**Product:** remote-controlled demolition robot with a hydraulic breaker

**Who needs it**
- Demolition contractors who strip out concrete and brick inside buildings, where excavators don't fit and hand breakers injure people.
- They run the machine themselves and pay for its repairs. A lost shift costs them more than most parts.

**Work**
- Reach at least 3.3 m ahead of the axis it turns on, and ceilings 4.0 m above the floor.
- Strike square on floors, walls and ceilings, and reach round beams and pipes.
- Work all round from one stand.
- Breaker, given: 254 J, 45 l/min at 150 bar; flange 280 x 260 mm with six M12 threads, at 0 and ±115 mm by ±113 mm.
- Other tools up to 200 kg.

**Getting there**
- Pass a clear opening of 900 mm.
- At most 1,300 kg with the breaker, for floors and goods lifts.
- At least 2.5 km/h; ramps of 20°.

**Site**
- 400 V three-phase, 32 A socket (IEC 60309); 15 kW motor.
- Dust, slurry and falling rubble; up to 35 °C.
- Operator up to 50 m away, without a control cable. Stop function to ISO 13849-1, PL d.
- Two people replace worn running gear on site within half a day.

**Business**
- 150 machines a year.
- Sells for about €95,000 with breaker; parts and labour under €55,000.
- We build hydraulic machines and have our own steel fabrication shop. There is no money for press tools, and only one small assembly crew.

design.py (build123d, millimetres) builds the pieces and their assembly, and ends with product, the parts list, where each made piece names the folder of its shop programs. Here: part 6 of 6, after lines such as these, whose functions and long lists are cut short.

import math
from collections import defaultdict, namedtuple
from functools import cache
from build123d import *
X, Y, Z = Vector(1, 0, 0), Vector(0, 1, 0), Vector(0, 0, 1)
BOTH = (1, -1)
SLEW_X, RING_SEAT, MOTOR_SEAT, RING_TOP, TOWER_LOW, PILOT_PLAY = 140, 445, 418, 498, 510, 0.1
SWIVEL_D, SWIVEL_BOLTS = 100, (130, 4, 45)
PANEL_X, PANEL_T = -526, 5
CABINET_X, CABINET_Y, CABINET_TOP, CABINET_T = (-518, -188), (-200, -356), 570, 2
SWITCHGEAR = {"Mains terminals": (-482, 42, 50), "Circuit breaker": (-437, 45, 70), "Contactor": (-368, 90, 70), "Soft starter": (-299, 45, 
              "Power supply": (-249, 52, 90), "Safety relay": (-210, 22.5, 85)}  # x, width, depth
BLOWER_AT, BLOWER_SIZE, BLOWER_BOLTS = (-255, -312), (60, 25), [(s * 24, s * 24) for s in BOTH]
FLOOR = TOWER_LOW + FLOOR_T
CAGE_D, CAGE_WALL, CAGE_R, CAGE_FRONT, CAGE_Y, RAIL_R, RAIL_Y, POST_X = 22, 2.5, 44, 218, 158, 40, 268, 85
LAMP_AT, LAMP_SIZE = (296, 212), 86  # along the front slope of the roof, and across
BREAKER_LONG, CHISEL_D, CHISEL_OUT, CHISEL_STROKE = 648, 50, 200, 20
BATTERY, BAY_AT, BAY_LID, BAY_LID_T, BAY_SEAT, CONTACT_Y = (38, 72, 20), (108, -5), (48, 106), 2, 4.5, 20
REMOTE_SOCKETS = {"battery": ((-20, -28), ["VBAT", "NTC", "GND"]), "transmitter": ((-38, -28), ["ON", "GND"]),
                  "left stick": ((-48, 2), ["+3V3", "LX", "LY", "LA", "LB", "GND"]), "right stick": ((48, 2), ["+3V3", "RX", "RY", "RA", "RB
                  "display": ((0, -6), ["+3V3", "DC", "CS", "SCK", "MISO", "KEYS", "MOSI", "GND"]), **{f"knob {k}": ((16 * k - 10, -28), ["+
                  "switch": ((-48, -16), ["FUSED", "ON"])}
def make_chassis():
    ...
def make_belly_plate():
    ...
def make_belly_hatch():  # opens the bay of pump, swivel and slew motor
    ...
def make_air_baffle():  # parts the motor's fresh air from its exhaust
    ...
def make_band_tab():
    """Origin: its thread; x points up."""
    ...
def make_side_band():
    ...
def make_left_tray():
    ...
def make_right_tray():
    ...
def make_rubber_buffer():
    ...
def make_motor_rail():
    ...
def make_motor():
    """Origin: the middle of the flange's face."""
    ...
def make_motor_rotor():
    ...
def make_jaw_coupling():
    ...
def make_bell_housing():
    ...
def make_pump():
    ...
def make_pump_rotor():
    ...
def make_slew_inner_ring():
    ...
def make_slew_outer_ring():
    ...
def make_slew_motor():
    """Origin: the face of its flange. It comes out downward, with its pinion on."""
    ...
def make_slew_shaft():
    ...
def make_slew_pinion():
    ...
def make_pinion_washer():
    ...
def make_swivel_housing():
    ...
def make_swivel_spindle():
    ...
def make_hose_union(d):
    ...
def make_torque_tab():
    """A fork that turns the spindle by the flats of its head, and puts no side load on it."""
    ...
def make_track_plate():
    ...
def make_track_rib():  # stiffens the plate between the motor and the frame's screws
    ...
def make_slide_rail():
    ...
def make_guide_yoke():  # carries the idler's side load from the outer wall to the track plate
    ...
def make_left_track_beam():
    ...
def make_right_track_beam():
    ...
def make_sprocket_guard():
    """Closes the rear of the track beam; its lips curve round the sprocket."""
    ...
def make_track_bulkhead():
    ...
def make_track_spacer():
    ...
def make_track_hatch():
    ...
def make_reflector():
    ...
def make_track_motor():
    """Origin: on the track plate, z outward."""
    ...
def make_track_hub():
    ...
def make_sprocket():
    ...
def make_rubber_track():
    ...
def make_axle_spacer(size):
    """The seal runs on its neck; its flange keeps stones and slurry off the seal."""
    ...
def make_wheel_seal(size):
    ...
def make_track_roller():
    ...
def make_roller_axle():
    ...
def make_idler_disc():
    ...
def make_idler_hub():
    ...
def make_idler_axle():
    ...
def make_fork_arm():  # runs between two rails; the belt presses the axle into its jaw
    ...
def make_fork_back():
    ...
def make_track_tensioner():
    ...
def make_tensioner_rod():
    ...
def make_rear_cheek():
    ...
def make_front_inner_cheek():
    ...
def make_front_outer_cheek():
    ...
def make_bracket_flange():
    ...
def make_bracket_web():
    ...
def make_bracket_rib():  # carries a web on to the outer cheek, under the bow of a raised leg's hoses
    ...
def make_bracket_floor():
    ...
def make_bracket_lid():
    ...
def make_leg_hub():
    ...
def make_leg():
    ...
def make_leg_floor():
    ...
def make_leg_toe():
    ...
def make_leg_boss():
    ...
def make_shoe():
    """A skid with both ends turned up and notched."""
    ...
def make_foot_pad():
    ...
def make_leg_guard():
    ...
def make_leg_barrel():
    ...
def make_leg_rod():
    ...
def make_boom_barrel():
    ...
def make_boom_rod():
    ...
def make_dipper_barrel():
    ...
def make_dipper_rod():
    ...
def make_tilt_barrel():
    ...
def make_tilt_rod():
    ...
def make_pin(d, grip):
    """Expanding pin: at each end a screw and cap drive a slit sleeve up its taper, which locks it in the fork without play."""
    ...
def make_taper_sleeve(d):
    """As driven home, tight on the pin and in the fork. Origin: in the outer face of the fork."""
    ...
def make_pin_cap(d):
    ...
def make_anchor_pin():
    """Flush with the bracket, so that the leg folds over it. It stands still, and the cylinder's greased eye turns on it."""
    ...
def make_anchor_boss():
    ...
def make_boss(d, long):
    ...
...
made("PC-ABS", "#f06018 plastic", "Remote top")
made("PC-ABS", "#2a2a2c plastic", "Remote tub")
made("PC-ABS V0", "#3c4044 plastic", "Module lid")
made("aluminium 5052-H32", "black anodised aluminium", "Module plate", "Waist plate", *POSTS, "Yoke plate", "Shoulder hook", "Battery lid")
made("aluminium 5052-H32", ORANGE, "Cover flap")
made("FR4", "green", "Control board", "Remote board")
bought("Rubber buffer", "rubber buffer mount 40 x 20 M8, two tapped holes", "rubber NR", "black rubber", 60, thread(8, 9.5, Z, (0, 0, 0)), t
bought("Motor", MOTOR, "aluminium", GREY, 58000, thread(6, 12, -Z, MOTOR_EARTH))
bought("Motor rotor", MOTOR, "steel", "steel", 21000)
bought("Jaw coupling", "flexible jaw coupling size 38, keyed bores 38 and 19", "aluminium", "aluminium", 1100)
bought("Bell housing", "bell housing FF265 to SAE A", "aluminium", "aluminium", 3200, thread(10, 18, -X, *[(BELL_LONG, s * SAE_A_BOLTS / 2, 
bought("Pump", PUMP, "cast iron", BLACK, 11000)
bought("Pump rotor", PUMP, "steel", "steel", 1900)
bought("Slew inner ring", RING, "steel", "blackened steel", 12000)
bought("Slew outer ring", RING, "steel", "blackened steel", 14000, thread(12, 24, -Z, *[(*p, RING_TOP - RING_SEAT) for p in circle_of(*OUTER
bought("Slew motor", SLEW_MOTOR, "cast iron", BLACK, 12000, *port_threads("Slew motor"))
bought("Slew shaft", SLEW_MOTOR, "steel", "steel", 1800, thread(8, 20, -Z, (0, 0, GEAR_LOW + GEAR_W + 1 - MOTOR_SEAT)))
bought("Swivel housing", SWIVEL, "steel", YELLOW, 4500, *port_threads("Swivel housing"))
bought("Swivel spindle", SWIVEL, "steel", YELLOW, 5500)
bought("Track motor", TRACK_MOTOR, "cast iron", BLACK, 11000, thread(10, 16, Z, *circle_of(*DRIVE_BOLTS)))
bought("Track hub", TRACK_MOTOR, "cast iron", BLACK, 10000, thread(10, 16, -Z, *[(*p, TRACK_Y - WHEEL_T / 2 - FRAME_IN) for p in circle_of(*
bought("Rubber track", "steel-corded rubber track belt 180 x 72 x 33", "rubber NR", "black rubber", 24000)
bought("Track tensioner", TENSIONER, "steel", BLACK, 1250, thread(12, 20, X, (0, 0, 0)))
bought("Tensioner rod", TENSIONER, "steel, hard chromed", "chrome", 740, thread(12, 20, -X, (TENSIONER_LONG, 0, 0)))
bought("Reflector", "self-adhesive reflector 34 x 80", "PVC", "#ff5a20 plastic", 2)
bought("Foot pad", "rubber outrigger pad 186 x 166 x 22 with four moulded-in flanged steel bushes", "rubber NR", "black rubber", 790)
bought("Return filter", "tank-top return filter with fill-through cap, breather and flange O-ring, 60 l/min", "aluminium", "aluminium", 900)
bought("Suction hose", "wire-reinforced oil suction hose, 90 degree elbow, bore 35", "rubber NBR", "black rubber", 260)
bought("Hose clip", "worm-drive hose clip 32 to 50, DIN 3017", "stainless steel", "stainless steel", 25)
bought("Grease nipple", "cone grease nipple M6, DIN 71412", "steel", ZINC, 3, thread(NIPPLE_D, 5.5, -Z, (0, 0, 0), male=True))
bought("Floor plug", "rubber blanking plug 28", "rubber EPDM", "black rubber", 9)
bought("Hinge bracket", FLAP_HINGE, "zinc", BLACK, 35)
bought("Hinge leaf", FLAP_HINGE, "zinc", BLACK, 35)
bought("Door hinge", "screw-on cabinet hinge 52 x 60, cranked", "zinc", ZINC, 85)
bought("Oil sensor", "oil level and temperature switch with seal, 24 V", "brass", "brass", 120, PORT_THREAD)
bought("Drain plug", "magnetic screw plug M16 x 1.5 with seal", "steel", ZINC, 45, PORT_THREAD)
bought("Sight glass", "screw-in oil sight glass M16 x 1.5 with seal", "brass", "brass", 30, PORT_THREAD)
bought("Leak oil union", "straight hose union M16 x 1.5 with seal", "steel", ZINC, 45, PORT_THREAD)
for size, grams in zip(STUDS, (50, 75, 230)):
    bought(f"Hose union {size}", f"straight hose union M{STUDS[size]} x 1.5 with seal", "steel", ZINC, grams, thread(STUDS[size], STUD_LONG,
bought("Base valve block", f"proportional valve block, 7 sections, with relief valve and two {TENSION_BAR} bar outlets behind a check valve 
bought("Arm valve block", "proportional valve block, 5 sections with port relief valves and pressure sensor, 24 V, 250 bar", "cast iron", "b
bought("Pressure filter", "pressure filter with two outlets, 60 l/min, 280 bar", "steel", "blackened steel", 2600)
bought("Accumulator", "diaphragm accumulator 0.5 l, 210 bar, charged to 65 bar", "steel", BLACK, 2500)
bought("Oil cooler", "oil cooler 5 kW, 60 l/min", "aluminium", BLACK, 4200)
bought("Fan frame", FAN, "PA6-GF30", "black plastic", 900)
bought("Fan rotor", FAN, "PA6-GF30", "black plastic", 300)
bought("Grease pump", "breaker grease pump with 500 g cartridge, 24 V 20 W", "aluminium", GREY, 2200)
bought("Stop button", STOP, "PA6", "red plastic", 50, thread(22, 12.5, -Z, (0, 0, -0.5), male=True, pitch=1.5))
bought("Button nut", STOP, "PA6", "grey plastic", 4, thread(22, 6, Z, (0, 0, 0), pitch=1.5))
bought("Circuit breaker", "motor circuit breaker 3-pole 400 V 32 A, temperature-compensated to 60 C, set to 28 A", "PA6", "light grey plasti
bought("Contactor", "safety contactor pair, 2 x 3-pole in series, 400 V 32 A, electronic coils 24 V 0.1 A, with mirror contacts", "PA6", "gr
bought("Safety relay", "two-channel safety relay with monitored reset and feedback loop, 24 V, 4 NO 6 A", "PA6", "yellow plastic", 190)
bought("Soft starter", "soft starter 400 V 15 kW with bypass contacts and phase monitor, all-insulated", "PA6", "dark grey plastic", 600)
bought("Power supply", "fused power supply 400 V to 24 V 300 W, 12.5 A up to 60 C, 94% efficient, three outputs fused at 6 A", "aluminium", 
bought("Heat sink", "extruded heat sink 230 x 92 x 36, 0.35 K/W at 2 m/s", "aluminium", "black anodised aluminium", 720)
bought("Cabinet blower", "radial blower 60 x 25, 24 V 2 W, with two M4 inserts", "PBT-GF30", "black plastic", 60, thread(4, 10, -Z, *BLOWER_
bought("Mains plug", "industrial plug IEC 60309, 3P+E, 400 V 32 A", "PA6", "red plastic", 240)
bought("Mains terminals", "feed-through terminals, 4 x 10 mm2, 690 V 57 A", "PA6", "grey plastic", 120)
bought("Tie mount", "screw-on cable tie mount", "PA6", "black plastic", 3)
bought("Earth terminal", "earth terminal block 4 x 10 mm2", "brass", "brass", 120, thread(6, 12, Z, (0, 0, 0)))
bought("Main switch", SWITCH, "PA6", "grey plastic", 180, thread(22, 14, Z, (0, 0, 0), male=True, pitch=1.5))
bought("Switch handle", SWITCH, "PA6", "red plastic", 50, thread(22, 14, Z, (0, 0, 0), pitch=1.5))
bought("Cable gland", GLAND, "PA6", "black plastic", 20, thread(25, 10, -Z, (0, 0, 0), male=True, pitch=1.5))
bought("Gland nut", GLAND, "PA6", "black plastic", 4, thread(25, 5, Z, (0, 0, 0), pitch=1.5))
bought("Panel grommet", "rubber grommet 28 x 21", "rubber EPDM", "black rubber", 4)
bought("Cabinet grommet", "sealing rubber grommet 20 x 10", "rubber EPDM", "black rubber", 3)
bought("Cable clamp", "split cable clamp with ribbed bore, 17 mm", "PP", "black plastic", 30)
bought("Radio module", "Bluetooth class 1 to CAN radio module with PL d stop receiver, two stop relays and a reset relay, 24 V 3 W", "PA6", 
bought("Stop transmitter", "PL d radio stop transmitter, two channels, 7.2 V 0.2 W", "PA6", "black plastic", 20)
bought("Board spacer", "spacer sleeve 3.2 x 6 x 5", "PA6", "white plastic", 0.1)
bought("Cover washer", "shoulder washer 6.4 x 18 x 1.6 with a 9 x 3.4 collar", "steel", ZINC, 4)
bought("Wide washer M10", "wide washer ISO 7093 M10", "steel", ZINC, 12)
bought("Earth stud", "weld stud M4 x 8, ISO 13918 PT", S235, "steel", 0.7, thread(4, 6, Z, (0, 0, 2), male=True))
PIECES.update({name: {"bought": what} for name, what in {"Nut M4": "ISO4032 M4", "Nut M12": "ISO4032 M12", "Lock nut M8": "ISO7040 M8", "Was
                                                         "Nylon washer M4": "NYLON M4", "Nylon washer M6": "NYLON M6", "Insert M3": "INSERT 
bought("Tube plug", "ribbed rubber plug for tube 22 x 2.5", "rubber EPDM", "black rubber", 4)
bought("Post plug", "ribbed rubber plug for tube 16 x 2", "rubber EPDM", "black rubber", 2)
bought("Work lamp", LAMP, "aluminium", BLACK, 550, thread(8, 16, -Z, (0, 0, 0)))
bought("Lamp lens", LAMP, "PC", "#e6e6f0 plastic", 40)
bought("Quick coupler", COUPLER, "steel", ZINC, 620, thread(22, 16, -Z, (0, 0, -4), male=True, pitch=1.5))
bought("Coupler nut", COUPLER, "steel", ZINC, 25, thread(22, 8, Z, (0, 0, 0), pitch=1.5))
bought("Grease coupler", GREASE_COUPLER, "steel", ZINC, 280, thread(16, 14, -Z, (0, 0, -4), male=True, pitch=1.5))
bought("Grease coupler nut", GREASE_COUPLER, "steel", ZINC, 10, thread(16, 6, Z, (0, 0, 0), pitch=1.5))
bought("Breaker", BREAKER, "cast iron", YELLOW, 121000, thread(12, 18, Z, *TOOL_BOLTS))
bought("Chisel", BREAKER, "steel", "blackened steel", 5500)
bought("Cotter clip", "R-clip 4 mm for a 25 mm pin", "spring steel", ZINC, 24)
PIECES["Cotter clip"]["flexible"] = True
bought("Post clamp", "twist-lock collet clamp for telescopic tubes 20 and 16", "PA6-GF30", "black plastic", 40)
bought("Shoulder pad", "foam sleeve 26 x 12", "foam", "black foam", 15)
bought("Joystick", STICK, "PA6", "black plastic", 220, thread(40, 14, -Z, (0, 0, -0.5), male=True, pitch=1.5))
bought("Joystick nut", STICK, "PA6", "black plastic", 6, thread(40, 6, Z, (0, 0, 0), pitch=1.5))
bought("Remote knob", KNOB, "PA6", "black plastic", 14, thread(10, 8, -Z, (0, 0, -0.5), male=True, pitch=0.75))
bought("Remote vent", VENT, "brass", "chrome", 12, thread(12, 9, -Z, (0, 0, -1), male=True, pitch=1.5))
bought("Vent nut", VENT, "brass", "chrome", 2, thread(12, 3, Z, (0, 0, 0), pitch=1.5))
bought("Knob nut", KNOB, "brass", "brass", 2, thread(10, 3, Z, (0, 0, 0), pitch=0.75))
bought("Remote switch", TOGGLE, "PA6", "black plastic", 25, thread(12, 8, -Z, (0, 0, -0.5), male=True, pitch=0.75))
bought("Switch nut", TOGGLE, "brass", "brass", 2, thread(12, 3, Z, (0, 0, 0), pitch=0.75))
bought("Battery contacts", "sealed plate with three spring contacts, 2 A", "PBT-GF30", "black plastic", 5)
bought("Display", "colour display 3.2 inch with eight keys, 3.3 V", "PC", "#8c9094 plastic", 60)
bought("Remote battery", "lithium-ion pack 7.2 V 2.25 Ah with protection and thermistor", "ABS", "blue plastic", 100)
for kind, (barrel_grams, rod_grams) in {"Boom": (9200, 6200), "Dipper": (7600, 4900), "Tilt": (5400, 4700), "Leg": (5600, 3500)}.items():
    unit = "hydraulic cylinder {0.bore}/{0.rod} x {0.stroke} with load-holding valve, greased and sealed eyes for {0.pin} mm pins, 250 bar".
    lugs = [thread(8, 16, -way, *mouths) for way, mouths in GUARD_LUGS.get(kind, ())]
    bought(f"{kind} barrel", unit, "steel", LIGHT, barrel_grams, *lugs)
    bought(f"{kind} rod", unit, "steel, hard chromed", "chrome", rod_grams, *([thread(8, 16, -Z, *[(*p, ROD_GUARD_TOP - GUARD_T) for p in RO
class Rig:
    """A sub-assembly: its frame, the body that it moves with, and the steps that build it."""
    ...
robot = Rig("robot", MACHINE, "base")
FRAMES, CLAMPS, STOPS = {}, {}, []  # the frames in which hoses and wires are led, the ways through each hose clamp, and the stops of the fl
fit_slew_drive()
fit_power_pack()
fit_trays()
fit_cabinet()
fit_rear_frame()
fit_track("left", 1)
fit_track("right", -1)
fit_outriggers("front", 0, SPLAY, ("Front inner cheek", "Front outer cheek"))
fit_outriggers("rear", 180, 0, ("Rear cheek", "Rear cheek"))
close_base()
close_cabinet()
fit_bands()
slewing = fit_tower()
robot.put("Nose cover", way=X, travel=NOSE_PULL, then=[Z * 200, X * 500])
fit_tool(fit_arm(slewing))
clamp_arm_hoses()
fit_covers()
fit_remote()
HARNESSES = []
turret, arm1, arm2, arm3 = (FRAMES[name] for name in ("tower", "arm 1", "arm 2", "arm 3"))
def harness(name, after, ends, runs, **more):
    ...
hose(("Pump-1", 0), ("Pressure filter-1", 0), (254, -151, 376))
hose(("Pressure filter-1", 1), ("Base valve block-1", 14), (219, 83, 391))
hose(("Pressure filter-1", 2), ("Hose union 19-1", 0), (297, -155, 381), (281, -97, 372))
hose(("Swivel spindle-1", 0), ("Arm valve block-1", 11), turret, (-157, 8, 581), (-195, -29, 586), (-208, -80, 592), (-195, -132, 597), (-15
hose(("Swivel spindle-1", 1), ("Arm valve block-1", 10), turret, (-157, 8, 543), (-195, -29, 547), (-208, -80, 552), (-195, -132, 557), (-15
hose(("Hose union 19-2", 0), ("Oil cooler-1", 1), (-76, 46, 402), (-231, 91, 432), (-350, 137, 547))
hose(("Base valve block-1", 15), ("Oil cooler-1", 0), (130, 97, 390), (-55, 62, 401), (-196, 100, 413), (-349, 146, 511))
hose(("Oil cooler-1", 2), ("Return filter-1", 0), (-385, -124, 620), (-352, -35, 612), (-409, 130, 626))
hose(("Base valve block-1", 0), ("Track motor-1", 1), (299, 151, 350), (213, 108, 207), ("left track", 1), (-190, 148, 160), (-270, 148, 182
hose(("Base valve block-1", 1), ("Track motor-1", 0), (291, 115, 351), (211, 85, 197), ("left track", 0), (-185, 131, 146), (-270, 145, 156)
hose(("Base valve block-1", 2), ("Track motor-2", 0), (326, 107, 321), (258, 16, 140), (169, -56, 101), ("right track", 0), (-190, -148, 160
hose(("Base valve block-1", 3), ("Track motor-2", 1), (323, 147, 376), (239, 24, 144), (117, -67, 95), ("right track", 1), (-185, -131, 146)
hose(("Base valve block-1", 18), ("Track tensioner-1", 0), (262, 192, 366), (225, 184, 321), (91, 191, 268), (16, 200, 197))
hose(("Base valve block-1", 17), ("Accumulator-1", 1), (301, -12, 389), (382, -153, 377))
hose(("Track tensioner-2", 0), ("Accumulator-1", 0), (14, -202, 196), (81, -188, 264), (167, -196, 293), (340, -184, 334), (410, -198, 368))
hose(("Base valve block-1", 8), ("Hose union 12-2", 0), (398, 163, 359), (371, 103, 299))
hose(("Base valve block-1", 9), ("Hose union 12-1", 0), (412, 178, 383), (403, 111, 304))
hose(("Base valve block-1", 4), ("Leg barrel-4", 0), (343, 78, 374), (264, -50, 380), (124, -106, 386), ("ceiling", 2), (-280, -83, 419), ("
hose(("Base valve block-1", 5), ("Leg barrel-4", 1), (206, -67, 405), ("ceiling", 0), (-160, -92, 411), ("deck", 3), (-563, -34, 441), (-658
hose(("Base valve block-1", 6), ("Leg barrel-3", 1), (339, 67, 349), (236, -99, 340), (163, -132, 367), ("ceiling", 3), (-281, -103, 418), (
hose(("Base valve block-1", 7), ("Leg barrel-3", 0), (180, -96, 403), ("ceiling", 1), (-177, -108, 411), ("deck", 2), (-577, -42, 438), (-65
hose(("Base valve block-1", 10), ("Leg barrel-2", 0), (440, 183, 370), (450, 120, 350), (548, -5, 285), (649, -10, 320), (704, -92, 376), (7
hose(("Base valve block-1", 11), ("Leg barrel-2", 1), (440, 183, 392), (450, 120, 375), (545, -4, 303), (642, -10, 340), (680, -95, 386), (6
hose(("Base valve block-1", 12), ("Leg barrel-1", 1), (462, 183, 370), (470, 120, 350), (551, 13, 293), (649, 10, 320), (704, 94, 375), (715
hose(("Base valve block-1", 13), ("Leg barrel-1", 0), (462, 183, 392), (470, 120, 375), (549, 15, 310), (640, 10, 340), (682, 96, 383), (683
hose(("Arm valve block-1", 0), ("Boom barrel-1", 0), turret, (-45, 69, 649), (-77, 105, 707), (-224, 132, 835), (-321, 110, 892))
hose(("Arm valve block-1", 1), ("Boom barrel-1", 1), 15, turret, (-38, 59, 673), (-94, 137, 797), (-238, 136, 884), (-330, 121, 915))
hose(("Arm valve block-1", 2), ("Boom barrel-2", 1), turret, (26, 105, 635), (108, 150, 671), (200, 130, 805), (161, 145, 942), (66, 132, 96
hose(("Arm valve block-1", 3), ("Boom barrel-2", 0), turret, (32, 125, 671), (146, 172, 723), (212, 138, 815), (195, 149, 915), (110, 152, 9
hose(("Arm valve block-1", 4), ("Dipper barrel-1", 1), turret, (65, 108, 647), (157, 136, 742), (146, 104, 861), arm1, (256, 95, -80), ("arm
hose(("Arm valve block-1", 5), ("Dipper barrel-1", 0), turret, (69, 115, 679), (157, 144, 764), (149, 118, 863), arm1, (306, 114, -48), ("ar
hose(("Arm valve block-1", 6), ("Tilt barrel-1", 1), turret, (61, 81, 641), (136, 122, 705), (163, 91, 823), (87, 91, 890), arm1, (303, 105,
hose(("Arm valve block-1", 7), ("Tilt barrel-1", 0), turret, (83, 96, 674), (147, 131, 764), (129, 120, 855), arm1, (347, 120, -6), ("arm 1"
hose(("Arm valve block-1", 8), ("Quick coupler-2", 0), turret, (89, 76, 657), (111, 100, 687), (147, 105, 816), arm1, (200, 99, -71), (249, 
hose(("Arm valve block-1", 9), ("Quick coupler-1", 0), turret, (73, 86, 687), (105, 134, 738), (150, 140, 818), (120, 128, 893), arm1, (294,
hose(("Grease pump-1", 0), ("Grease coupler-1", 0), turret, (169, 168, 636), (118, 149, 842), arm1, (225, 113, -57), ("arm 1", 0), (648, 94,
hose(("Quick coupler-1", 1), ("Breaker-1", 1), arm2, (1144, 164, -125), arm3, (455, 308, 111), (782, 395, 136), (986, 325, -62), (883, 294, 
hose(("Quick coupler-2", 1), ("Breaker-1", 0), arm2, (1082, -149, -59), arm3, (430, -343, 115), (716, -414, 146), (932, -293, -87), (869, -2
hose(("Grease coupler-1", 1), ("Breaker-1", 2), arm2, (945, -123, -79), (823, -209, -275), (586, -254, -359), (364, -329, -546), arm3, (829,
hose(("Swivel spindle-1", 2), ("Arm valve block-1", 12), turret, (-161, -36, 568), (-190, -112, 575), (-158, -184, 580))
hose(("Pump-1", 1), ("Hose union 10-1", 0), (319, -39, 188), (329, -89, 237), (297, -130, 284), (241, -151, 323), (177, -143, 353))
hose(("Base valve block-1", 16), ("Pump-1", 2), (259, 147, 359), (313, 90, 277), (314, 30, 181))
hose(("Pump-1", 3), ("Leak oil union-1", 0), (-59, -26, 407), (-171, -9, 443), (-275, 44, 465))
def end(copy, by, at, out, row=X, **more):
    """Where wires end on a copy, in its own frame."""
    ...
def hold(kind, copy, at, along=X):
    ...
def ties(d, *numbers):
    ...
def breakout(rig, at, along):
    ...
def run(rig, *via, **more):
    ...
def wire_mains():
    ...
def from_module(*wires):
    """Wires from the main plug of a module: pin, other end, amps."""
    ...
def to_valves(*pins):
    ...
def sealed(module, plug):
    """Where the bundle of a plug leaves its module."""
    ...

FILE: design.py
def wire_base():
    front = lambda name, row=X: end(name + "-1", "ferrule", (0, 0, SWITCHGEAR[name][2] + 8), Z, row, pitch=5)
    relay = {str(k + 1): Rig.of("Safety relay-1").point(5 * (k % 3 - 1), 8 * (k // 3 - 2), SWITCHGEAR["Safety relay"][2] + 8) for k in range(15)}
    socket = Vector(1, 0).rotate(Axis.Z, 220)
    braid = lambda *via: run(robot, *via, cover="braid")
    loop = lambda net, *stations: [[f"{net}{k // 2 + 1}", a, b, "AWG20 orange", 0.05] for k, (a, b) in enumerate(zip(stations, stations[1:])) if k % 2 == 0]
    harness("Base", "Mains plug-1",
            {"module": {"board": "Control board-1", "ref": "J2"}, "supply": front("Power supply"), "coil": front("Contactor"), "starter": front("Soft starter"), "relay": {**front("Safety relay"), "pins": relay},
             "radio": end("Radio module-1", "Deutsch 12", (0, 0, 30), Z), "ring": end("Swivel housing-1", "Deutsch 6", socket * SWIVEL_D / 2 - Z * 70, socket, Z.cross(socket)),
             "fan": end("Fan frame-1", "Deutsch 2", (-25, 0, 70), Z), "stop": end("Stop button-1", "ferrule", (0, 0, -45), -Z, pitch=4), "oil": end("Oil sensor-1", "Deutsch 3", (0, 0, 22), Z)},
            [run(robot, "module", 25, "s"), braid("s", 54, "t1", 43, "y1"), braid("y1", 65, "g", 36, "y2"), run(robot, "y2", 70, "supply"), run(robot, "y2", 125, (-290, -325, 450), "starter"),
             run(robot, "y2", 175, (-340, -320, 445), "coil"), run(robot, "y2", 120, (-250, -338, 440), (-228, -338, 462), "relay"),
             braid("y1", 160, (-160, -300, 450), "radio"), braid("y1", 520, (-160, -315, 410), (-115, -270, 430), (-92, -170, 440), (-86, -75, 410), (0, -70, 375), "ring"),
             braid("y1", 545, (-170, -300, 420), (-172, -200, 450), (-260, -178, 448), (-460, -178, 452), "t4"), braid("t4", 255, (-440, -100, 560), "fan"),
             braid("t4", 305, (-505, -187, 620), "t5"), run(robot, "t5", 120, (-460, -110, 755), "stop"), braid("t5", 270, (-510, 0, 740), "t6", 335, (-420, 235, 715), (-310, 238, 688), "oil")],
            holds={**ties(10, 1), **ties(6, 4, 5, 6), **sealed(1, 2), "g": hold("by", "Cabinet grommet-1", (0, 0, 1), Z), "y1": breakout(robot, (-135, -322, 380), -X), "y2": breakout(robot, (-225, -328, 410), -X)},
            wires=[*from_module((1, "supply.1", 4.6), (10, "supply.4", 4.8), (2, "ring.3", 0.1), (11, "ring.4", 0.1), (4, "radio.1", 0.1), (13, "radio.2", 0.1), (3, "radio.3", 0.1), (12, "radio.4", 0.1),
                                (15, "fan.1", 2.5), (6, "fan.2", 2.5), (18, "relay.13", 1.8), (16, "relay.12", 1.8), (7, "coil.3", 0.2), (17, "starter.1", 0.05), (8, "starter.2", 0.05), (9, "oil.1", 0.02), (5, "oil.2", 0.01), (14, "oil.3", 0.01)),
                   ["+24V", "supply.2", "ring.1", "AWG18 red", 2.5], ["GND", "supply.5", "ring.2", "AWG18 black", 4.7],
                   ["+24V", "supply.3", "relay.1", "AWG18 red", 2.3], ["GND", "supply.6", "relay.2", "AWG20 black", 0.1], ["+24S", "relay.11", "ring.5", "AWG20 red", 2],
                   *loop("STOP_A", "relay.3", "stop.1", "stop.2", "radio.5", "radio.6", "relay.4"), *loop("STOP_B", "relay.5", "stop.3", "stop.4", "radio.7", "radio.8", "relay.6"),
                   *loop("RESET", "relay.7", "radio.9", "radio.10", "coil.4", "coil.5", "relay.8"), *[[f"COIL{k}", f"relay.{8 + k}", f"coil.{k}", "AWG20 orange", 0.1] for k in (1, 2)]])
    harness("Blower", "Heat sink-1", {"a": end("Cabinet blower-1", "lead", (0, -BLOWER_SIZE[0] / 2 + 5, -BLOWER_SIZE[1]), -Z, pitch=2), "b": end("Power supply-1", "ferrule", (0, 36, SWITCHGEAR["Power supply"][2]), Z, pitch=5)},
            [run(robot, "a", 70, "b")], wires=[["+24V", "a.1", "b.1", "AWG20 red", 0.1], ["GND", "a.2", "b.2", "AWG20 black", 0.1]])
    harness("Base valves", "Mains plug-1", {"module": {"board": "Control board-1", "ref": "J1"}, "valves": end("Base valve block-1", "Deutsch 18", (-114, -28, 76), -Y, Z)},
            [run(robot, "module", 25, "s"), braid("s", 75, "t2", 142, (-73, -202, 405), "t7", 282, "t8", 262, (-25, 182, 436), (55, 186, 432), (112, 202, 412), "t3", 130, (200, 208, 422), "valves")],
            holds={**ties(10, 2, 3, 7, 8), **sealed(1, 1)}, wires=to_valves(*range(1, 19)))


def wire_tower():
    braid = lambda *via: run(turret, *via, cover="braid")
    lamps = {f"lamp{k}": end(f"Work lamp-{k}", "ferrule", (15, 0, -LAMP_SIZE - 12), -Z, Y) for k in (1, 2)}
    hoops = {f"h{k}": hold("tie", f"Cage hoop-{k}", (CAGE_FRONT, -s * (CAGE_D / 2 + 2.5), 660), Z) for k, s in enumerate(BOTH, 1)}
    harness("Tower", "@right cage",
            {"module": {"board": "Control board-2", "ref": "J2"}, "ring": end("Swivel spindle-1", "Deutsch 6", (23, 0, FLOOR + 86 - RING_SEAT), X, Y, fitted_in_place=True),
             "grease": end("Grease pump-1", "Superseal 2", (38, 0, 22), X, Y, fitted_in_place=True), **lamps},
            [run(turret, "module", 25, "s"), braid("s", 120, (172, -145, 530), "t10", 105, (84, -72, 546), "y"), braid("y", 90, "ring"), braid("t10", 205, (200, -130, 555), "h2", 150, (207, -142, 700), (192, -162, 728), (192, -195, 742), "lamp2"),
             braid("y", 80, "t9", 115, (84, 72, 546), "t11"), braid("t11", 195, (200, 130, 555), "h1", 150, (207, 142, 700), (192, 162, 725), (192, 195, 738), "lamp1"),
             braid("t11", 220, (165, 170, 538), (120, 232, 540), "grease")],
            holds={**ties(7, 9, 10, 11), **hoops, **sealed(2, 2), "y": breakout(turret, (84, -40, 546), Y)},
            wires=from_module((1, "ring.1", 2.5), (16, "ring.5", 2), (10, "ring.2", 4.7), (2, "ring.3", 0.1), (11, "ring.4", 0.1), (15, "lamp1.1", 0.75), (6, "lamp1.2", 0.75), (4, "lamp2.1", 0.75), (7, "lamp2.2", 0.75), (17, "grease.1", 0.8), (8, "grease.2", 0.8)))
    harness("Arm valves", "@tower module", {"module": {"board": "Control board-2", "ref": "J1"}, "valves": end("Arm valve block-1", "Deutsch 14", (50, -62, 552), X, Y)},
            [run(turret, "module", 25, "s"), braid("s", 95, (112, -206, 528), "valves")], holds=sealed(2, 1), wires=to_valves(*range(1, 11), *range(17, 21)))


def wire_remote():
    under = lambda copy, by, z: end(copy, by, (0, 0, z), -Z)
    leads = {"battery": (end("Battery contacts-1", "solder", (-7, CONTACT_Y, 6.5), -X, Y), 150), "switch": (under("Remote switch-1", "solder", -24), 150), "transmitter": (end("Stop transmitter-1", "JST PH 2", (8, -16, 14), Z), 110), "display": (under("Display-1", "JST PH 8", -12), 115),
             "left stick": (end("Joystick-2", "JST PH 6", (20, 0, -32), X, Y), 120), "right stick": (end("Joystick-1", "JST PH 6", (-20, 0, -32), -X, Y), 120), **{f"knob {k}": (under(f"Remote knob-{k}", "solder", -22), 130) for k in (1, 2, 3)}}
    for number, (name, (_, nets)) in enumerate(REMOTE_SOCKETS.items(), 1):
        harness("Remote " + name, "Stop transmitter-1", {"a": {"board": "Remote board-1", "ref": f"J{number}", "keyed": "by colour"}, "b": leads[name][0]}, [["a", leads[name][1], "b"]],
                wires=[[net, f"a.{k}", f"b.{k}", "AWG26 " + ("red" if k == 1 else "black" if net == "GND" else "white"), 0.3] for k, net in enumerate(nets, 1)])
    harness("Remote stop", "Stop transmitter-1", {"a": end("Stop transmitter-1", "JST PH 4", (0, -24, 8), -Y), "b": {**under("Stop button-2", "ferrule", -45), "pitch": 4}}, [["a", 150, "b"]],
            wires=[[f"STOP_{channel}{side}", f"a.{k}", f"b.{k}", "AWG26 orange", 0.01] for k, (channel, side) in enumerate(("A1", "A2", "B1", "B2"), 1)])


wire_mains()
wire_base()
wire_tower()
wire_remote()

if __name__ == "__main__":
    assembly = Compound(children=[
        PLACES["Chassis"][0] * make_chassis(),  # Chassis-1
        PLACES["Swivel housing"][0] * make_swivel_housing(),  # Swivel housing-1
        PLACES["Swivel spindle"][0] * make_swivel_spindle(),  # Swivel spindle-1
        *[place * make_screw("ISO4762", 10, 30) for place in PLACES["Cap screw M10x30"]],  # Cap screw M10x30
        PLACES["Slew motor"][0] * make_slew_motor(),  # Slew motor-1
        PLACES["Slew shaft"][0] * make_slew_shaft(),  # Slew shaft-1
        *[place * make_screw("ISO4762", 12, 35) for place in PLACES["Cap screw M12x35"]],  # Cap screw M12x35
        *[place * make_hose_union(19) for place in PLACES["Hose union 19"]],  # Hose union 19
        PLACES["Hose union 10"][0] * make_hose_union(10),  # Hose union 10-1
        *[place * make_hose_union(12) for place in PLACES["Hose union 12"]],  # Hose union 12
        PLACES["Slew inner ring"][0] * make_slew_inner_ring(),  # Slew inner ring-1
        PLACES["Slew outer ring"][0] * make_slew_outer_ring(),  # Slew outer ring-1
        *[place * make_screw("ISO4762", 12, 70) for place in PLACES["Cap screw M12x70"]],  # Cap screw M12x70
        PLACES["Slew pinion"][0] * make_slew_pinion(),  # Slew pinion-1
        PLACES["Pinion washer"][0] * make_pinion_washer(),  # Pinion washer-1
        *[place * make_screw("ISO4017", 8, 20) for place in PLACES["Hexagon bolt M8x20"]],  # Hexagon bolt M8x20
        PLACES["Belly plate"][0] * make_belly_plate(),  # Belly plate-1
        *[place * make_rubber_buffer() for place in PLACES["Rubber buffer"]],  # Rubber buffer
        *[place * make_screw("ISO4017", 8, 14) for place in PLACES["Hexagon bolt M8x14"]],  # Hexagon bolt M8x14
        *[place * make_motor_rail() for place in PLACES["Motor rail"]],  # Motor rail
        *[place * make_washer("Washer M8") for place in PLACES["Washer M8"]],  # Washer M8
        *[place * make_screw("ISO4762", 8, 20) for place in PLACES["Cap screw M8x20"]],  # Cap screw M8x20
        PLACES["Motor"][0] * make_motor(),  # Motor-1
        PLACES["Motor rotor"][0] * make_motor_rotor(),  # Motor rotor-1
        *[place * make_screw("ISO4017", 10, 20) for place in PLACES["Hexagon bolt M10x20"]],  # Hexagon bolt M10x20
        PLACES["Jaw coupling"][0] * make_jaw_coupling(),  # Jaw coupling-1
        PLACES["Bell housing"][0] * make_bell_housing(),  # Bell housing-1
        *[place * make_nut(12) for place in PLACES["Nut M12"]],  # Nut M12
        *[place * make_screw("ISO4762", 12, 45) for place in PLACES["Cap screw M12x45"]],  # Cap screw M12x45
        PLACES["Pump"][0] * make_pump(),  # Pump-1
        PLACES["Pump rotor"][0] * make_pump_rotor(),  # Pump rotor-1
        PLACES["Air baffle"][0] * make_air_baffle(),  # Air baffle-1
        *[place * make_screw("ISO7380", 6, 8) for place in PLACES["Button screw M6x8"]],  # Button screw M6x8
        PLACES["Suction hose"][0] * make_suction_hose(),  # Suction hose-1
        *[place * make_hose_clip() for place in PLACES["Hose clip"]],  # Hose clip
        *[place * make_screw("ISO4017", 8, 16) for place in PLACES["Hexagon bolt M8x16"]],  # Hexagon bolt M8x16
        *[place * make_screw("ISO4017", 6, 10) for place in PLACES["Hexagon bolt M6x10"]],  # Hexagon bolt M6x10
        PLACES["Left tray"][0] * make_left_tray(),  # Left tray-1
        *[place * make_band_tab() for place in PLACES["Band tab"]],  # Band tab
        PLACES["Right tray"][0] * make_right_tray(),  # Right tray-1
        *[place * make_tie_mount() for place in PLACES["Tie mount"]],  # Tie mount
        *[place * make_screw("ISO4762", 5, 10) for place in PLACES["Cap screw M5x10"]],  # Cap screw M5x10
        PLACES["Tank floor"][0] * make_tank_floor(),  # Tank floor-1
        PLACES["Tank rear"][0] * make_tank_rear(),  # Tank rear-1
        PLACES["Tank baffle"][0] * make_tank_baffle(),  # Tank baffle-1
        PLACES["Tank front"][0] * make_tank_front(),  # Tank front-1
        PLACES["Tank weir"][0] * make_tank_weir(),  # Tank weir-1
        PLACES["Tank side"][0] * make_tank_side(),  # Tank side-1
        PLACES["Tank hood"][0] * make_tank_hood(),  # Tank hood-1
        PLACES["Suction port"][0] * make_suction_port(),  # Suction port-1
        PLACES["Drain spout"][0] * make_drain_spout(),  # Drain spout-1
        *[place * make_tank_port() for place in PLACES["Tank port"]],  # Tank port
        PLACES["Filter flange"][0] * make_filter_flange(),  # Filter flange-1
        PLACES["Return filter"][0] * make_return_filter(),  # Return filter-1
        *[place * make_screw("ISO4762", 6, 14) for place in PLACES["Cap screw M6x14"]],  # Cap screw M6x14
        PLACES["Sight glass"][0] * make_tank_fitting("Sight glass"),  # Sight glass-1
        PLACES["Leak oil union"][0] * make_tank_fitting("Leak oil union"),  # Leak oil union-1
        PLACES["Oil sensor"][0] * make_oil_sensor(),  # Oil sensor-1
        PLACES["Drain plug"][0] * make_tank_fitting("Drain plug"),  # Drain plug-1
        *[place * make_screw("ISO7380", 6, 10) for place in PLACES["Button screw M6x10"]],  # Button screw M6x10
        PLACES["Base valve block"][0] * make_base_valve_block(),  # Base valve block-1
        *[place * make_screw("ISO4762", 8, 60) for place in PLACES["Cap screw M8x60"]],  # Cap screw M8x60
        PLACES["Pressure filter"][0] * make_pressure_filter(),  # Pressure filter-1
        PLACES["Accumulator"][0] * make_accumulator(),  # Accumulator-1
        *[place * make_screw("ISO7380", 6, 12) for place in PLACES["Button screw M6x12"]],  # Button screw M6x12
        PLACES["Radio module"][0] * make_radio_module(),  # Radio module-1
        *[place * make_screw("ISO4762", 4, 10) for place in PLACES["Cap screw M4x10"]],  # Cap screw M4x10
        *[place * make_module_plate() for place in PLACES["Module plate"]],  # Module plate
        *[place * make_module_gasket() for place in PLACES["Module gasket"]],  # Module gasket
        *[place * make_harness_seal() for place in PLACES["Harness seal"]],  # Harness seal
        *[place * make_board_spacer() for place in PLACES["Board spacer"]],  # Board spacer
        *[place * make_control_board() for place in PLACES["Control board"]],  # Control board
        *[place * make_screw("ISO4762", 3, 12) for place in PLACES["Cap screw M3x12"]],  # Cap screw M3x12
        *[place * make_screw("ISO4762", 5, 12) for place in PLACES["Cap screw M5x12"]],  # Cap screw M5x12
        PLACES["Cabinet shell"][0] * make_cabinet_shell(),  # Cabinet shell-1
        PLACES["Mounting plate"][0] * make_mounting_plate(),  # Mounting plate-1
        PLACES["Cabinet rear"][0] * make_cabinet_rear(),  # Cabinet rear-1
        PLACES["Cabinet front"][0] * make_cabinet_front(),  # Cabinet front-1
        PLACES["Door frame"][0] * make_door_frame(),  # Door frame-1
        PLACES["Door gasket"][0] * make_door_gasket(),  # Door gasket-1
        *[place * make_cable_gland() for place in PLACES["Cable gland"]],  # Cable gland
        *[place * make_gland_nut() for place in PLACES["Gland nut"]],  # Gland nut
        PLACES["Cabinet grommet"][0] * make_grommet(20, 10, CABINET_T),  # Cabinet grommet-1
        PLACES["Mains terminals"][0] * make_switchgear("Mains terminals"),  # Mains terminals-1
        *[place * make_screw("ISO4762", 4, 8) for place in PLACES["Cap screw M4x8"]],  # Cap screw M4x8
        PLACES["Safety relay"][0] * make_switchgear("Safety relay"),  # Safety relay-1
        PLACES["Circuit breaker"][0] * make_switchgear("Circuit breaker"),  # Circuit breaker-1
        PLACES["Contactor"][0] * make_switchgear("Contactor"),  # Contactor-1
        PLACES["Soft starter"][0] * make_switchgear("Soft starter"),  # Soft starter-1
        PLACES["Power supply"][0] * make_switchgear("Power supply"),  # Power supply-1
        PLACES["Main switch"][0] * make_main_switch(),  # Main switch-1
        PLACES["Switch handle"][0] * make_switch_handle(),  # Switch handle-1
        PLACES["Cabinet blower"][0] * make_cabinet_blower(),  # Cabinet blower-1
        *[place * make_washer("Nylon washer M4") for place in PLACES["Nylon washer M4"]],  # Nylon washer M4
        *[place * make_screw("ISO7380", 4, 12) for place in PLACES["Button screw M4x12"]],  # Button screw M4x12
        PLACES["Heat sink"][0] * make_heat_sink(),  # Heat sink-1
        *[place * make_screw("ISO4762", 4, 12) for place in PLACES["Cap screw M4x12"]],  # Cap screw M4x12
        *[place * make_screw("ISO4017", 6, 8) for place in PLACES["Hexagon bolt M6x8"]],  # Hexagon bolt M6x8
        PLACES["Earth terminal"][0] * make_earth_terminal(),  # Earth terminal-1
        *[place * make_screw("ISO7380", 6, 16) for place in PLACES["Button screw M6x16"]],  # Button screw M6x16
        PLACES["Hoop"][0] * make_hoop(),  # Hoop-1
        *[place * make_hoop_foot() for place in PLACES["Hoop foot"]],  # Hoop foot
        PLACES["Rear panel"][0] * make_rear_panel(),  # Rear panel-1
        PLACES["Holder lug"][0] * make_holder_lug(),  # Holder lug-1
        *[place * make_grille_lug() for place in PLACES["Grille lug"]],  # Grille lug
        PLACES["Panel rib"][0] * make_panel_rib(),  # Panel rib-1
        *[place * make_stay() for place in PLACES["Stay"]],  # Stay
        PLACES["Stay tie"][0] * make_stay_tie(),  # Stay tie-1
        *[place * make_stay_foot() for place in PLACES["Stay foot"]],  # Stay foot
        PLACES["Oil cooler"][0] * make_oil_cooler(),  # Oil cooler-1
        *[place * make_screw("ISO7380", 5, 10) for place in PLACES["Button screw M5x10"]],  # Button screw M5x10
        PLACES["Fan frame"][0] * make_fan_frame(),  # Fan frame-1
        PLACES["Fan rotor"][0] * make_fan_rotor(),  # Fan rotor-1
        *[place * make_stop_button() for place in PLACES["Stop button"]],  # Stop button
        *[place * make_button_nut() for place in PLACES["Button nut"]],  # Button nut
        PLACES["Panel grommet"][0] * make_grommet(28, 21, PANEL_T),  # Panel grommet-1
        PLACES["Cable holder"][0] * make_cable_holder(),  # Cable holder-1
        *[place * make_screw("ISO7380", 8, 16) for place in PLACES["Button screw M8x16"]],  # Button screw M8x16
        *[place * make_cable_clamp() for place in PLACES["Cable clamp"]],  # Cable clamp
        *[place * make_screw("ISO4762", 5, 40) for place in PLACES["Cap screw M5x40"]],  # Cap screw M5x40
        *[place * make_screw("ISO4762", 8, 25) for place in PLACES["Cap screw M8x25"]],  # Cap screw M8x25
        *[place * make_lock_nut_m8() for place in PLACES["Lock nut M8"]],  # Lock nut M8
        PLACES["Mains plug"][0] * make_mains_plug(),  # Mains plug-1
        *[place * make_track_plate() for place in PLACES["Track plate"]],  # Track plate
        *[place * make_track_spacer() for place in PLACES["Track spacer"]],  # Track spacer
        PLACES["Left track beam"][0] * make_left_track_beam(),  # Left track beam-1
        *[place * make_track_rib() for place in PLACES["Track rib"]],  # Track rib
        *[place * make_slide_rail() for place in PLACES["Slide rail"]],  # Slide rail
        *[place * make_guide_yoke() for place in PLACES["Guide yoke"]],  # Guide yoke
        *[place * make_track_bulkhead() for place in PLACES["Track bulkhead"]],  # Track bulkhead
        *[place * make_sprocket_guard() for place in PLACES["Sprocket guard"]],  # Sprocket guard
        *[place * make_track_motor() for place in PLACES["Track motor"]],  # Track motor
        *[place * make_track_hub() for place in PLACES["Track hub"]],  # Track hub
        *[place * make_screw("ISO4762", 10, 25) for place in PLACES["Cap screw M10x25"]],  # Cap screw M10x25
        *[place * make_sprocket() for place in PLACES["Sprocket"]],  # Sprocket
        *[place * make_screw("ISO4762", 10, 35) for place in PLACES["Cap screw M10x35"]],  # Cap screw M10x35
        *[place * make_track_roller() for place in PLACES["Track roller"]],  # Track roller
        *[place * make_roller_axle() for place in PLACES["Roller axle"]],  # Roller axle
        *[place * make_bearing_inner_ring(6204) for place in PLACES["Bearing 6204 inner ring"]],  # Bearing 6204 inner ring
        *[place * make_bearing_outer_ring(6204) for place in PLACES["Bearing 6204 outer ring"]],  # Bearing 6204 outer ring
        *[place * make_wheel_seal(6204) for place in PLACES["Wheel seal 6204"]],  # Wheel seal 6204
        *[place * make_axle_spacer(6204) for place in PLACES["Axle spacer 6204"]],  # Axle spacer 6204
        *[place * make_idler_hub() for place in PLACES["Idler hub"]],  # Idler hub
        *[place * make_idler_disc() for place in PLACES["Idler disc"]],  # Idler disc
        *[place * make_idler_axle() for place in PLACES["Idler axle"]],  # Idler axle
        *[place * make_bearing_inner_ring(6205) for place in PLACES["Bearing 6205 inner ring"]],  # Bearing 6205 inner ring
        *[place * make_bearing_outer_ring(6205) for place in PLACES["Bearing 6205 outer ring"]],  # Bearing 6205 outer ring
        *[place * make_wheel_seal(6205) for place in PLACES["Wheel seal 6205"]],  # Wheel seal 6205
        *[place * make_axle_spacer(6205) for place in PLACES["Axle spacer 6205"]],  # Axle spacer 6205
        *[place * make_fork_back() for place in PLACES["Fork back"]],  # Fork back
        *[place * make_fork_arm() for place in PLACES["Fork arm"]],  # Fork arm
        *[place * make_track_tensioner() for place in PLACES["Track tensioner"]],  # Track tensioner
        *[place * make_tensioner_rod() for place in PLACES["Tensioner rod"]],  # Tensioner rod
        *[place * make_screw("ISO4017", 12, 25) for place in PLACES["Hexagon bolt M12x25"]],  # Hexagon bolt M12x25
        *[place * make_washer("Wide washer M10") for place in PLACES["Wide washer M10"]],  # Wide washer M10
        *[place * make_reflector() for place in PLACES["Reflector"]],  # Reflector
        *[place * make_rubber_track() for place in PLACES["Rubber track"]],  # Rubber track
        *[place * make_screw("ISO4762", 16, 80) for place in PLACES["Cap screw M16x80"]],  # Cap screw M16x80
        *[place * make_track_hatch() for place in PLACES["Track hatch"]],  # Track hatch
        *[place * make_screw("ISO7380", 5, 8) for place in PLACES["Button screw M5x8"]],  # Button screw M5x8
        PLACES["Right track beam"][0] * make_right_track_beam(),  # Right track beam-1
        *[place * make_bracket_flange() for place in PLACES["Bracket flange"]],  # Bracket flange
        *[place * make_bracket_web() for place in PLACES["Bracket web"]],  # Bracket web
        PLACES["Front inner cheek"][0] * make_front_inner_cheek(),  # Front inner cheek-1
        *[place * make_bracket_floor() for place in PLACES["Bracket floor"]],  # Bracket floor
        *[place * make_bracket_rib() for place in PLACES["Bracket rib"]],  # Bracket rib
        PLACES["Front outer cheek"][0] * make_front_outer_cheek(),  # Front outer cheek-1
        *[place * make_leg_hub() for place in PLACES["Leg hub"]],  # Leg hub
        *[place * make_anchor_boss() for place in PLACES["Anchor boss"]],  # Anchor boss
        *[place * make_bush(35) for place in PLACES["Bush 35"]],  # Bush 35
        *[place * make_wiper(35) for place in PLACES["Wiper 35"]],  # Wiper 35
        *[place * make_thrust_washer(35) for place in PLACES["Thrust washer 35"]],  # Thrust washer 35
        *[place * make_grease_nipple() for place in PLACES["Grease nipple"]],  # Grease nipple
        *[place * make_screw("ISO4762", 16, 40) for place in PLACES["Cap screw M16x40"]],  # Cap screw M16x40
        *[place * make_leg() for place in PLACES["Leg"]],  # Leg
        *[place * make_leg_floor() for place in PLACES["Leg floor"]],  # Leg floor
        *[place * make_boss(35, 18) for place in PLACES["Frame boss 35x18"]],  # Frame boss 35x18
        *[place * make_leg_boss() for place in PLACES["Leg boss"]],  # Leg boss
        *[place * make_shoe() for place in PLACES["Shoe"]],  # Shoe
        *[place * make_leg_toe() for place in PLACES["Leg toe"]],  # Leg toe
        *[place * make_foot_pad() for place in PLACES["Foot pad"]],  # Foot pad
        *[place * make_screw("ISO4762", 8, 16) for place in PLACES["Cap screw M8x16"]],  # Cap screw M8x16
        *[place * make_leg_barrel() for place in PLACES["Leg barrel"]],  # Leg barrel
        *[place * make_leg_rod() for place in PLACES["Leg rod"]],  # Leg rod
        *[place * make_anchor_pin() for place in PLACES["Anchor pin"]],  # Anchor pin
        *[place * make_screw("ISO4762", 6, 45) for place in PLACES["Cap screw M6x45"]],  # Cap screw M6x45
        *[place * make_pin(35, 148) for place in PLACES["Pin 35x148"]],  # Pin 35x148
        *[place * make_taper_sleeve(35) for place in PLACES["Taper sleeve 35"]],  # Taper sleeve 35
        *[place * make_pin_cap(35) for place in PLACES["Pin cap 35"]],  # Pin cap 35
        *[place * make_pin(30, 104) for place in PLACES["Pin 30x104"]],  # Pin 30x104
        *[place * make_taper_sleeve(30) for place in PLACES["Taper sleeve 30"]],  # Taper sleeve 30
        *[place * make_pin_cap(30) for place in PLACES["Pin cap 30"]],  # Pin cap 30
        *[place * make_leg_guard() for place in PLACES["Leg guard"]],  # Leg guard
        *[place * make_bracket_lid() for place in PLACES["Bracket lid"]],  # Bracket lid
        *[place * make_rear_cheek() for place in PLACES["Rear cheek"]],  # Rear cheek
        *[place * make_jaw("Small jaw") for place in PLACES["Small jaw"]],  # Small jaw
        *[place * make_clamp_plate() for place in PLACES["Clamp plate"]],  # Clamp plate
        *[place * make_screw("ISO4762", 6, 50) for place in PLACES["Cap screw M6x50"]],  # Cap screw M6x50
        *[place * make_clamp_nut() for place in PLACES["Clamp nut"]],  # Clamp nut
        *[place * make_screw("ISO7380", 6, 30) for place in PLACES["Button screw M6x30"]],  # Button screw M6x30
        PLACES["Belly hatch"][0] * make_belly_hatch(),  # Belly hatch-1
        *[place * make_module_lid() for place in PLACES["Module lid"]],  # Module lid
        PLACES["Well plate"][0] * make_well_plate(),  # Well plate-1
        PLACES["Grille"][0] * make_grille(),  # Grille-1
        *[place * make_cover_lug() for place in PLACES["Cover lug"]],  # Cover lug
        *[place * make_screw("ISO7380", 6, 14) for place in PLACES["Button screw M6x14"]],  # Button screw M6x14
        PLACES["Cabinet door"][0] * make_cabinet_door(),  # Cabinet door-1
        PLACES["Earth stud"][0] * make_earth_stud(),  # Earth stud-1
        *[place * make_nut(4) for place in PLACES["Nut M4"]],  # Nut M4

        *[place * make_screw("ISO7380", 4, 8) for place in PLACES["Button screw M4x8"]],  # Button screw M4x8
        *[place * make_washer("Washer M6") for place in PLACES["Washer M6"]],  # Washer M6
        *[place * make_door_hinge() for place in PLACES["Door hinge"]],  # Door hinge
        *[place * make_screw("ISO7380", 4, 14) for place in PLACES["Button screw M4x14"]],  # Button screw M4x14
        *[place * make_washer("Nylon washer M6") for place in PLACES["Nylon washer M6"]],  # Nylon washer M6
        *[place * make_side_band() for place in PLACES["Side band"]],  # Side band
        *[place * make_screw("ISO7380", 8, 12) for place in PLACES["Button screw M8x12"]],  # Button screw M8x12
        PLACES["Tower floor"][0] * make_tower_floor(),  # Tower floor-1
        *[place * make_tower_cheek() for place in PLACES["Tower cheek"]],  # Tower cheek
        PLACES["Tower brace"][0] * make_tower_brace(),  # Tower brace-1
        *[place * make_boss(40, 18) for place in PLACES["Frame boss 40x18"]],  # Frame boss 40x18
        *[place * make_boss(40, 54) for place in PLACES["Frame boss 40x54"]],  # Frame boss 40x54
        PLACES["Valve tie"][0] * make_valve_tie(),  # Valve tie-1
        PLACES["Valve gusset"][0] * make_valve_gusset(),  # Valve gusset-1
        PLACES["Valve bracket"][0] * make_valve_bracket(),  # Valve bracket-1
        PLACES["Module bracket"][0] * make_module_bracket(),  # Module bracket-1
        PLACES["Ring flange"][0] * make_ring_flange(),  # Ring flange-1
        *[place * make_cage_stub() for place in PLACES["Cage stub"]],  # Cage stub
        PLACES["Tower skirt"][0] * make_tower_skirt(),  # Tower skirt-1
        PLACES["Floor plug"][0] * make_floor_plug(),  # Floor plug-1
        *[place * make_screw("ISO4017", 12, 40) for place in PLACES["Hexagon bolt M12x40"]],  # Hexagon bolt M12x40
        PLACES["Torque tab"][0] * make_torque_tab(),  # Torque tab-1
        PLACES["Grease pump"][0] * make_grease_pump(),  # Grease pump-1
        *[place * make_screw("ISO4017", 6, 12) for place in PLACES["Hexagon bolt M6x12"]],  # Hexagon bolt M6x12
        PLACES["Arm valve block"][0] * make_arm_valve_block(),  # Arm valve block-1
        *[place * make_cage_hoop() for place in PLACES["Cage hoop"]],  # Cage hoop
        PLACES["Left roof"][0] * make_left_roof(),  # Left roof-1
        *[place * make_lamp_rail() for place in PLACES["Lamp rail"]],  # Lamp rail
        *[place * make_cage_post() for place in PLACES["Cage post"]],  # Cage post
        *[place * make_lamp_guard() for place in PLACES["Lamp guard"]],  # Lamp guard
        *[place * make_tube_plug() for place in PLACES["Tube plug"]],  # Tube plug
        *[place * make_work_lamp() for place in PLACES["Work lamp"]],  # Work lamp
        *[place * make_lamp_lens() for place in PLACES["Lamp lens"]],  # Lamp lens
        PLACES["Right roof"][0] * make_right_roof(),  # Right roof-1
        PLACES["Valve guard"][0] * make_valve_guard(),  # Valve guard-1
        PLACES["Nose cover"][0] * make_nose_cover(),  # Nose cover-1
        *[place * make_first_arm_side() for place in PLACES["First arm side"]],  # First arm side
        *[place * make_first_arm_web() for place in PLACES["First arm web"]],  # First arm web
        *[place * make_hub(40, 120) for place in PLACES["Arm hub 40x120"]],  # Arm hub 40x120
        *[place * make_boss(40, 36) for place in PLACES["Arm boss 40x36"]],  # Arm boss 40x36
        PLACES["Clamp pad"][0] * make_clamp_pad(),  # Clamp pad-1
        *[place * make_bush(40) for place in PLACES["Bush 40"]],  # Bush 40
        *[place * make_wiper(40) for place in PLACES["Wiper 40"]],  # Wiper 40
        *[place * make_thrust_washer(40) for place in PLACES["Thrust washer 40"]],  # Thrust washer 40
        *[place * make_pin(40, 160) for place in PLACES["Pin 40x160"]],  # Pin 40x160
        *[place * make_taper_sleeve(40) for place in PLACES["Taper sleeve 40"]],  # Taper sleeve 40
        *[place * make_pin_cap(40) for place in PLACES["Pin cap 40"]],  # Pin cap 40
        *[place * make_boom_barrel() for place in PLACES["Boom barrel"]],  # Boom barrel
        *[place * make_boom_rod() for place in PLACES["Boom rod"]],  # Boom rod
        *[place * make_pin(40, 124) for place in PLACES["Pin 40x124"]],  # Pin 40x124
        *[place * make_second_arm_side() for place in PLACES["Second arm side"]],  # Second arm side
        PLACES["Second arm top"][0] * make_second_arm_top(),  # Second arm top-1
        PLACES["Second arm floor"][0] * make_second_arm_floor(),  # Second arm floor-1
        *[place * make_eye_doubler() for place in PLACES["Eye doubler"]],  # Eye doubler
        *[place * make_boss(40, 18) for place in PLACES["Arm boss 40x18"]],  # Arm boss 40x18
        *[place * make_boss(40, 54) for place in PLACES["Arm boss 40x54"]],  # Arm boss 40x54
        *[place * make_boss(35, 54) for place in PLACES["Arm boss 35x54"]],  # Arm boss 35x54
        *[place * make_boss(35, 18) for place in PLACES["Arm boss 35x18"]],  # Arm boss 35x18
        *[place * make_tail_doubler() for place in PLACES["Tail doubler"]],  # Tail doubler
        *[place * make_nose_doubler() for place in PLACES["Nose doubler"]],  # Nose doubler
        *[place * make_coupler_bracket() for place in PLACES["Coupler bracket"]],  # Coupler bracket
        *[place * make_coupler_shield() for place in PLACES["Coupler shield"]],  # Coupler shield
        *[place * make_quick_coupler() for place in PLACES["Quick coupler"]],  # Quick coupler
        *[place * make_coupler_nut() for place in PLACES["Coupler nut"]],  # Coupler nut
        PLACES["Grease coupler"][0] * make_grease_coupler(),  # Grease coupler-1
        PLACES["Grease coupler nut"][0] * make_grease_coupler_nut(),  # Grease coupler nut-1
        *[place * make_third_arm_side() for place in PLACES["Third arm side"]],  # Third arm side
        PLACES["Third arm top"][0] * make_third_arm_top(),  # Third arm top-1
        PLACES["Third arm floor"][0] * make_third_arm_floor(),  # Third arm floor-1
        *[place * make_hub(35, 120) for place in PLACES["Arm hub 35x120"]],  # Arm hub 35x120
        *[place * make_boss(35, 36) for place in PLACES["Arm boss 35x36"]],  # Arm boss 35x36
        *[place * make_pin(35, 160) for place in PLACES["Pin 35x160"]],  # Pin 35x160
        PLACES["Dipper barrel"][0] * make_dipper_barrel(),  # Dipper barrel-1
        PLACES["Dipper rod"][0] * make_dipper_rod(),  # Dipper rod-1
        *[place * make_pin(35, 124) for place in PLACES["Pin 35x124"]],  # Pin 35x124
        PLACES["Rocker tie"][0] * make_rocker_tie(),  # Rocker tie-1
        *[place * make_rocker() for place in PLACES["Rocker"]],  # Rocker
        PLACES["Tilt barrel"][0] * make_tilt_barrel(),  # Tilt barrel-1
        PLACES["Tilt rod"][0] * make_tilt_rod(),  # Tilt rod-1
        PLACES["Rod guard"][0] * make_rod_guard(),  # Rod guard-1
        PLACES["Tilt guard"][0] * make_tilt_guard(),  # Tilt guard-1
        PLACES["Holder tube"][0] * make_holder_tube(),  # Holder tube-1
        *[place * make_holder_cheek() for place in PLACES["Holder cheek"]],  # Holder cheek
        *[place * make_boss(35, 36) for place in PLACES["Frame boss 35x36"]],  # Frame boss 35x36
        *[place * make_boss(35, 54) for place in PLACES["Frame boss 35x54"]],  # Frame boss 35x54
        *[place * make_pin(35, 196) for place in PLACES["Pin 35x196"]],  # Pin 35x196
        *[place * make_push_link_face() for place in PLACES["Push link face"]],  # Push link face
        *[place * make_push_link_side() for place in PLACES["Push link side"]],  # Push link side
        PLACES["Arm hub 35x84"][0] * make_hub(35, 84),  # Arm hub 35x84-1
        PLACES["Adapter plate"][0] * make_adapter_plate(),  # Adapter plate-1
        *[place * make_adapter_cheek() for place in PLACES["Adapter cheek"]],  # Adapter cheek
        *[place * make_lock_block() for place in PLACES["Lock block"]],  # Lock block
        PLACES["Breaker"][0] * make_breaker(),  # Breaker-1
        PLACES["Chisel"][0] * make_chisel(),  # Chisel-1
        *[place * make_screw("ISO4017", 12, 30) for place in PLACES["Hexagon bolt M12x30"]],  # Hexagon bolt M12x30
        PLACES["Lock pin"][0] * make_lock_pin(),  # Lock pin-1
        PLACES["Cotter clip"][0] * make_cotter_clip(),  # Cotter clip-1
        *[place * make_jaw("Large jaw") for place in PLACES["Large jaw"]],  # Large jaw
        *[place * make_screw("ISO4762", 6, 90) for place in PLACES["Cap screw M6x90"]],  # Cap screw M6x90
        PLACES["Left cover"][0] * make_left_cover(),  # Left cover-1
        *[place * make_cover_washer() for place in PLACES["Cover washer"]],  # Cover washer
        *[place * make_hinge_bracket() for place in PLACES["Hinge bracket"]],  # Hinge bracket
        *[place * make_hinge_leaf() for place in PLACES["Hinge leaf"]],  # Hinge leaf
        *[place * make_cover_flap() for place in PLACES["Cover flap"]],  # Cover flap
        PLACES["Right cover"][0] * make_right_cover(),  # Right cover-1
        PLACES["Remote tub"][0] * make_remote_tub(),  # Remote tub-1
        PLACES["Remote vent"][0] * make_remote_vent(),  # Remote vent-1
        PLACES["Vent nut"][0] * make_vent_nut(),  # Vent nut-1
        *[place * make_insert_m3() for place in PLACES["Insert M3"]],  # Insert M3
        PLACES["Battery contacts"][0] * make_battery_contacts(),  # Battery contacts-1
        PLACES["Remote gasket"][0] * make_remote_gasket(),  # Remote gasket-1
        PLACES["Remote board"][0] * make_remote_board(),  # Remote board-1
        *[place * make_tapping_screw(2.9, 9.5) for place in PLACES["Tapping screw 2.9x9.5"]],  # Tapping screw 2.9x9.5
        PLACES["Stop transmitter"][0] * make_stop_transmitter(),  # Stop transmitter-1
        PLACES["Waist plate"][0] * make_waist_plate(),  # Waist plate-1
        PLACES["Lower post"][0] * make_post("Lower post"),  # Lower post-1
        PLACES["Post clamp"][0] * make_post_clamp(),  # Post clamp-1
        PLACES["Upper post"][0] * make_post("Upper post"),  # Upper post-1
        PLACES["Yoke plate"][0] * make_yoke_plate(),  # Yoke plate-1
        *[place * make_shoulder_hook() for place in PLACES["Shoulder hook"]],  # Shoulder hook
        *[place * make_shoulder_pad() for place in PLACES["Shoulder pad"]],  # Shoulder pad
        PLACES["Post plug"][0] * make_post_plug(),  # Post plug-1
        PLACES["Remote top"][0] * make_remote_top(),  # Remote top-1
        *[place * make_joystick() for place in PLACES["Joystick"]],  # Joystick
        *[place * make_joystick_nut() for place in PLACES["Joystick nut"]],  # Joystick nut
        PLACES["Remote switch"][0] * make_remote_switch(),  # Remote switch-1
        PLACES["Switch nut"][0] * make_switch_nut(),  # Switch nut-1
        *[place * make_remote_knob() for place in PLACES["Remote knob"]],  # Remote knob
        *[place * make_knob_nut() for place in PLACES["Knob nut"]],  # Knob nut
        PLACES["Display"][0] * make_display(),  # Display-1
        *[place * make_tapping_screw(4.2, 16) for place in PLACES["Tapping screw 4.2x16"]],  # Tapping screw 4.2x16
        PLACES["Remote battery"][0] * make_remote_battery(),  # Remote battery-1
        PLACES["Battery lid"][0] * make_battery_lid(),  # Battery lid-1
        *[place * make_screw("ISO7380", 3, 8) for place in PLACES["Button screw M3x8"]],  # Button screw M3x8
    ])

    product = {
        "name": "Remote-controlled demolition robot with hydraulic breaker",
        "yearly": 150,
        "pieces": PIECES,
        "bodies": BODIES,
        # Welds are MAG fillets, but for the earth stud, which is welded by discharge. Screws in steel and iron are of grade 10.9, and set with thread locker.
        "joins": JOINS,
        "joints": JOINTS,
        "stops": STOPS,
        "loops": LOOPS,
        "couples": COUPLES,
        "drives": DRIVES,
        "tools": [{"on": "Chisel-1", "at": FRAMES["breaker"].point(0, 0, BREAKER_LONG + CHISEL_OUT), "payload_kg": 57}],
        # Oil, up to 200 bar or 52 l/min as 15 kW allow: from the pump through the pressure filter to the base valves (tracks, legs, slew, track tension)
        # and through the swivel to the arm valves (four cylinders, breaker); back through the cooler and the return filter.
        # Both blocks signal their load to the pump, whose leak oil goes straight to the tank. Passages inside bought units are left out
        # 400 V, 3 x 28 A from the mains lead: main switch, circuit breaker, two contactors in series and soft starter to the motor, by the harness Mains, the feeds in the cabinet and the harness Motor.
        # Earth: the lead's core goes to the earth block, and from there to the motor (by the core of its cable, with no terminal between), the supply and the door; a strap bonds the motor to the chassis as well.
        # 24 V, 9.5 of 12.5 A from the power supply: it runs the cabinet's blower; the base module drives the base valves, the fan, the contactors' return and the starter, and reads the oil sensor
        # and the radio (harnesses Base and Base valves); supply and CAN pass the slip ring to the tower module, which drives arm valves, lamps and grease pump (harnesses Tower and Arm valves).
        # +24S, 2 x 2 A through two contacts of the safety relay: the only supply of the valve coils in base and tower. Its other two contacts feed one contactor each.
        # Its two stop channels run through the machine's button and the two stop relays of the radio module, which open when the remote's button is pressed or its transmitter falls silent.
        # It closes again only on a reset pulse from the remote, through the contactors' mirror contacts. Both modules read +24S and drop all outputs with it, so the motor needs a new start.
        # 7.2 V, 0.3 A from the remote's battery: through fuse and switch to the stop transmitter, which reads both contacts of the button, and to the board, which reads sticks, knobs and keys (the Remote leads).
        "harnesses": HARNESSES,
        "order": robot.steps,
        "beside": ["Remote tub-1", "Mains plug-1"],
        "show": [
            {"move": {"arm 2": 20, "arm 3": 40, "tool": 10, "left track": 180, "right track": 180}, "seconds": 1.2},
            {"move": {"slew": 35, "arm 1": -50, "arm 2": 42, "arm 3": 35, "tool": -5, "rear right leg": 60}, "seconds": 2},
            {"move": {"rear right leg": 0}, "seconds": 1},
            *({"move": {"chisel": stroke}, "seconds": 0.12} for stroke in (CHISEL_STROKE, 0) * 4),
            {"move": {"slew": -25, "arm 1": -25, "arm 2": 40, "arm 3": 65, "tool": 40}, "seconds": 1.8},
            *({"move": {"chisel": stroke}, "seconds": 0.12} for stroke in (CHISEL_STROKE, 0) * 2),
            {"move": {"slew": 0, "arm 1": 0, "arm 2": 0, "arm 3": 0, "tool": 0}, "seconds": 2},
        ],
        "spec": {"grams": 985000 + 148000, "volts": 400, "watts": 15000},  # the machine and its breaker
    }
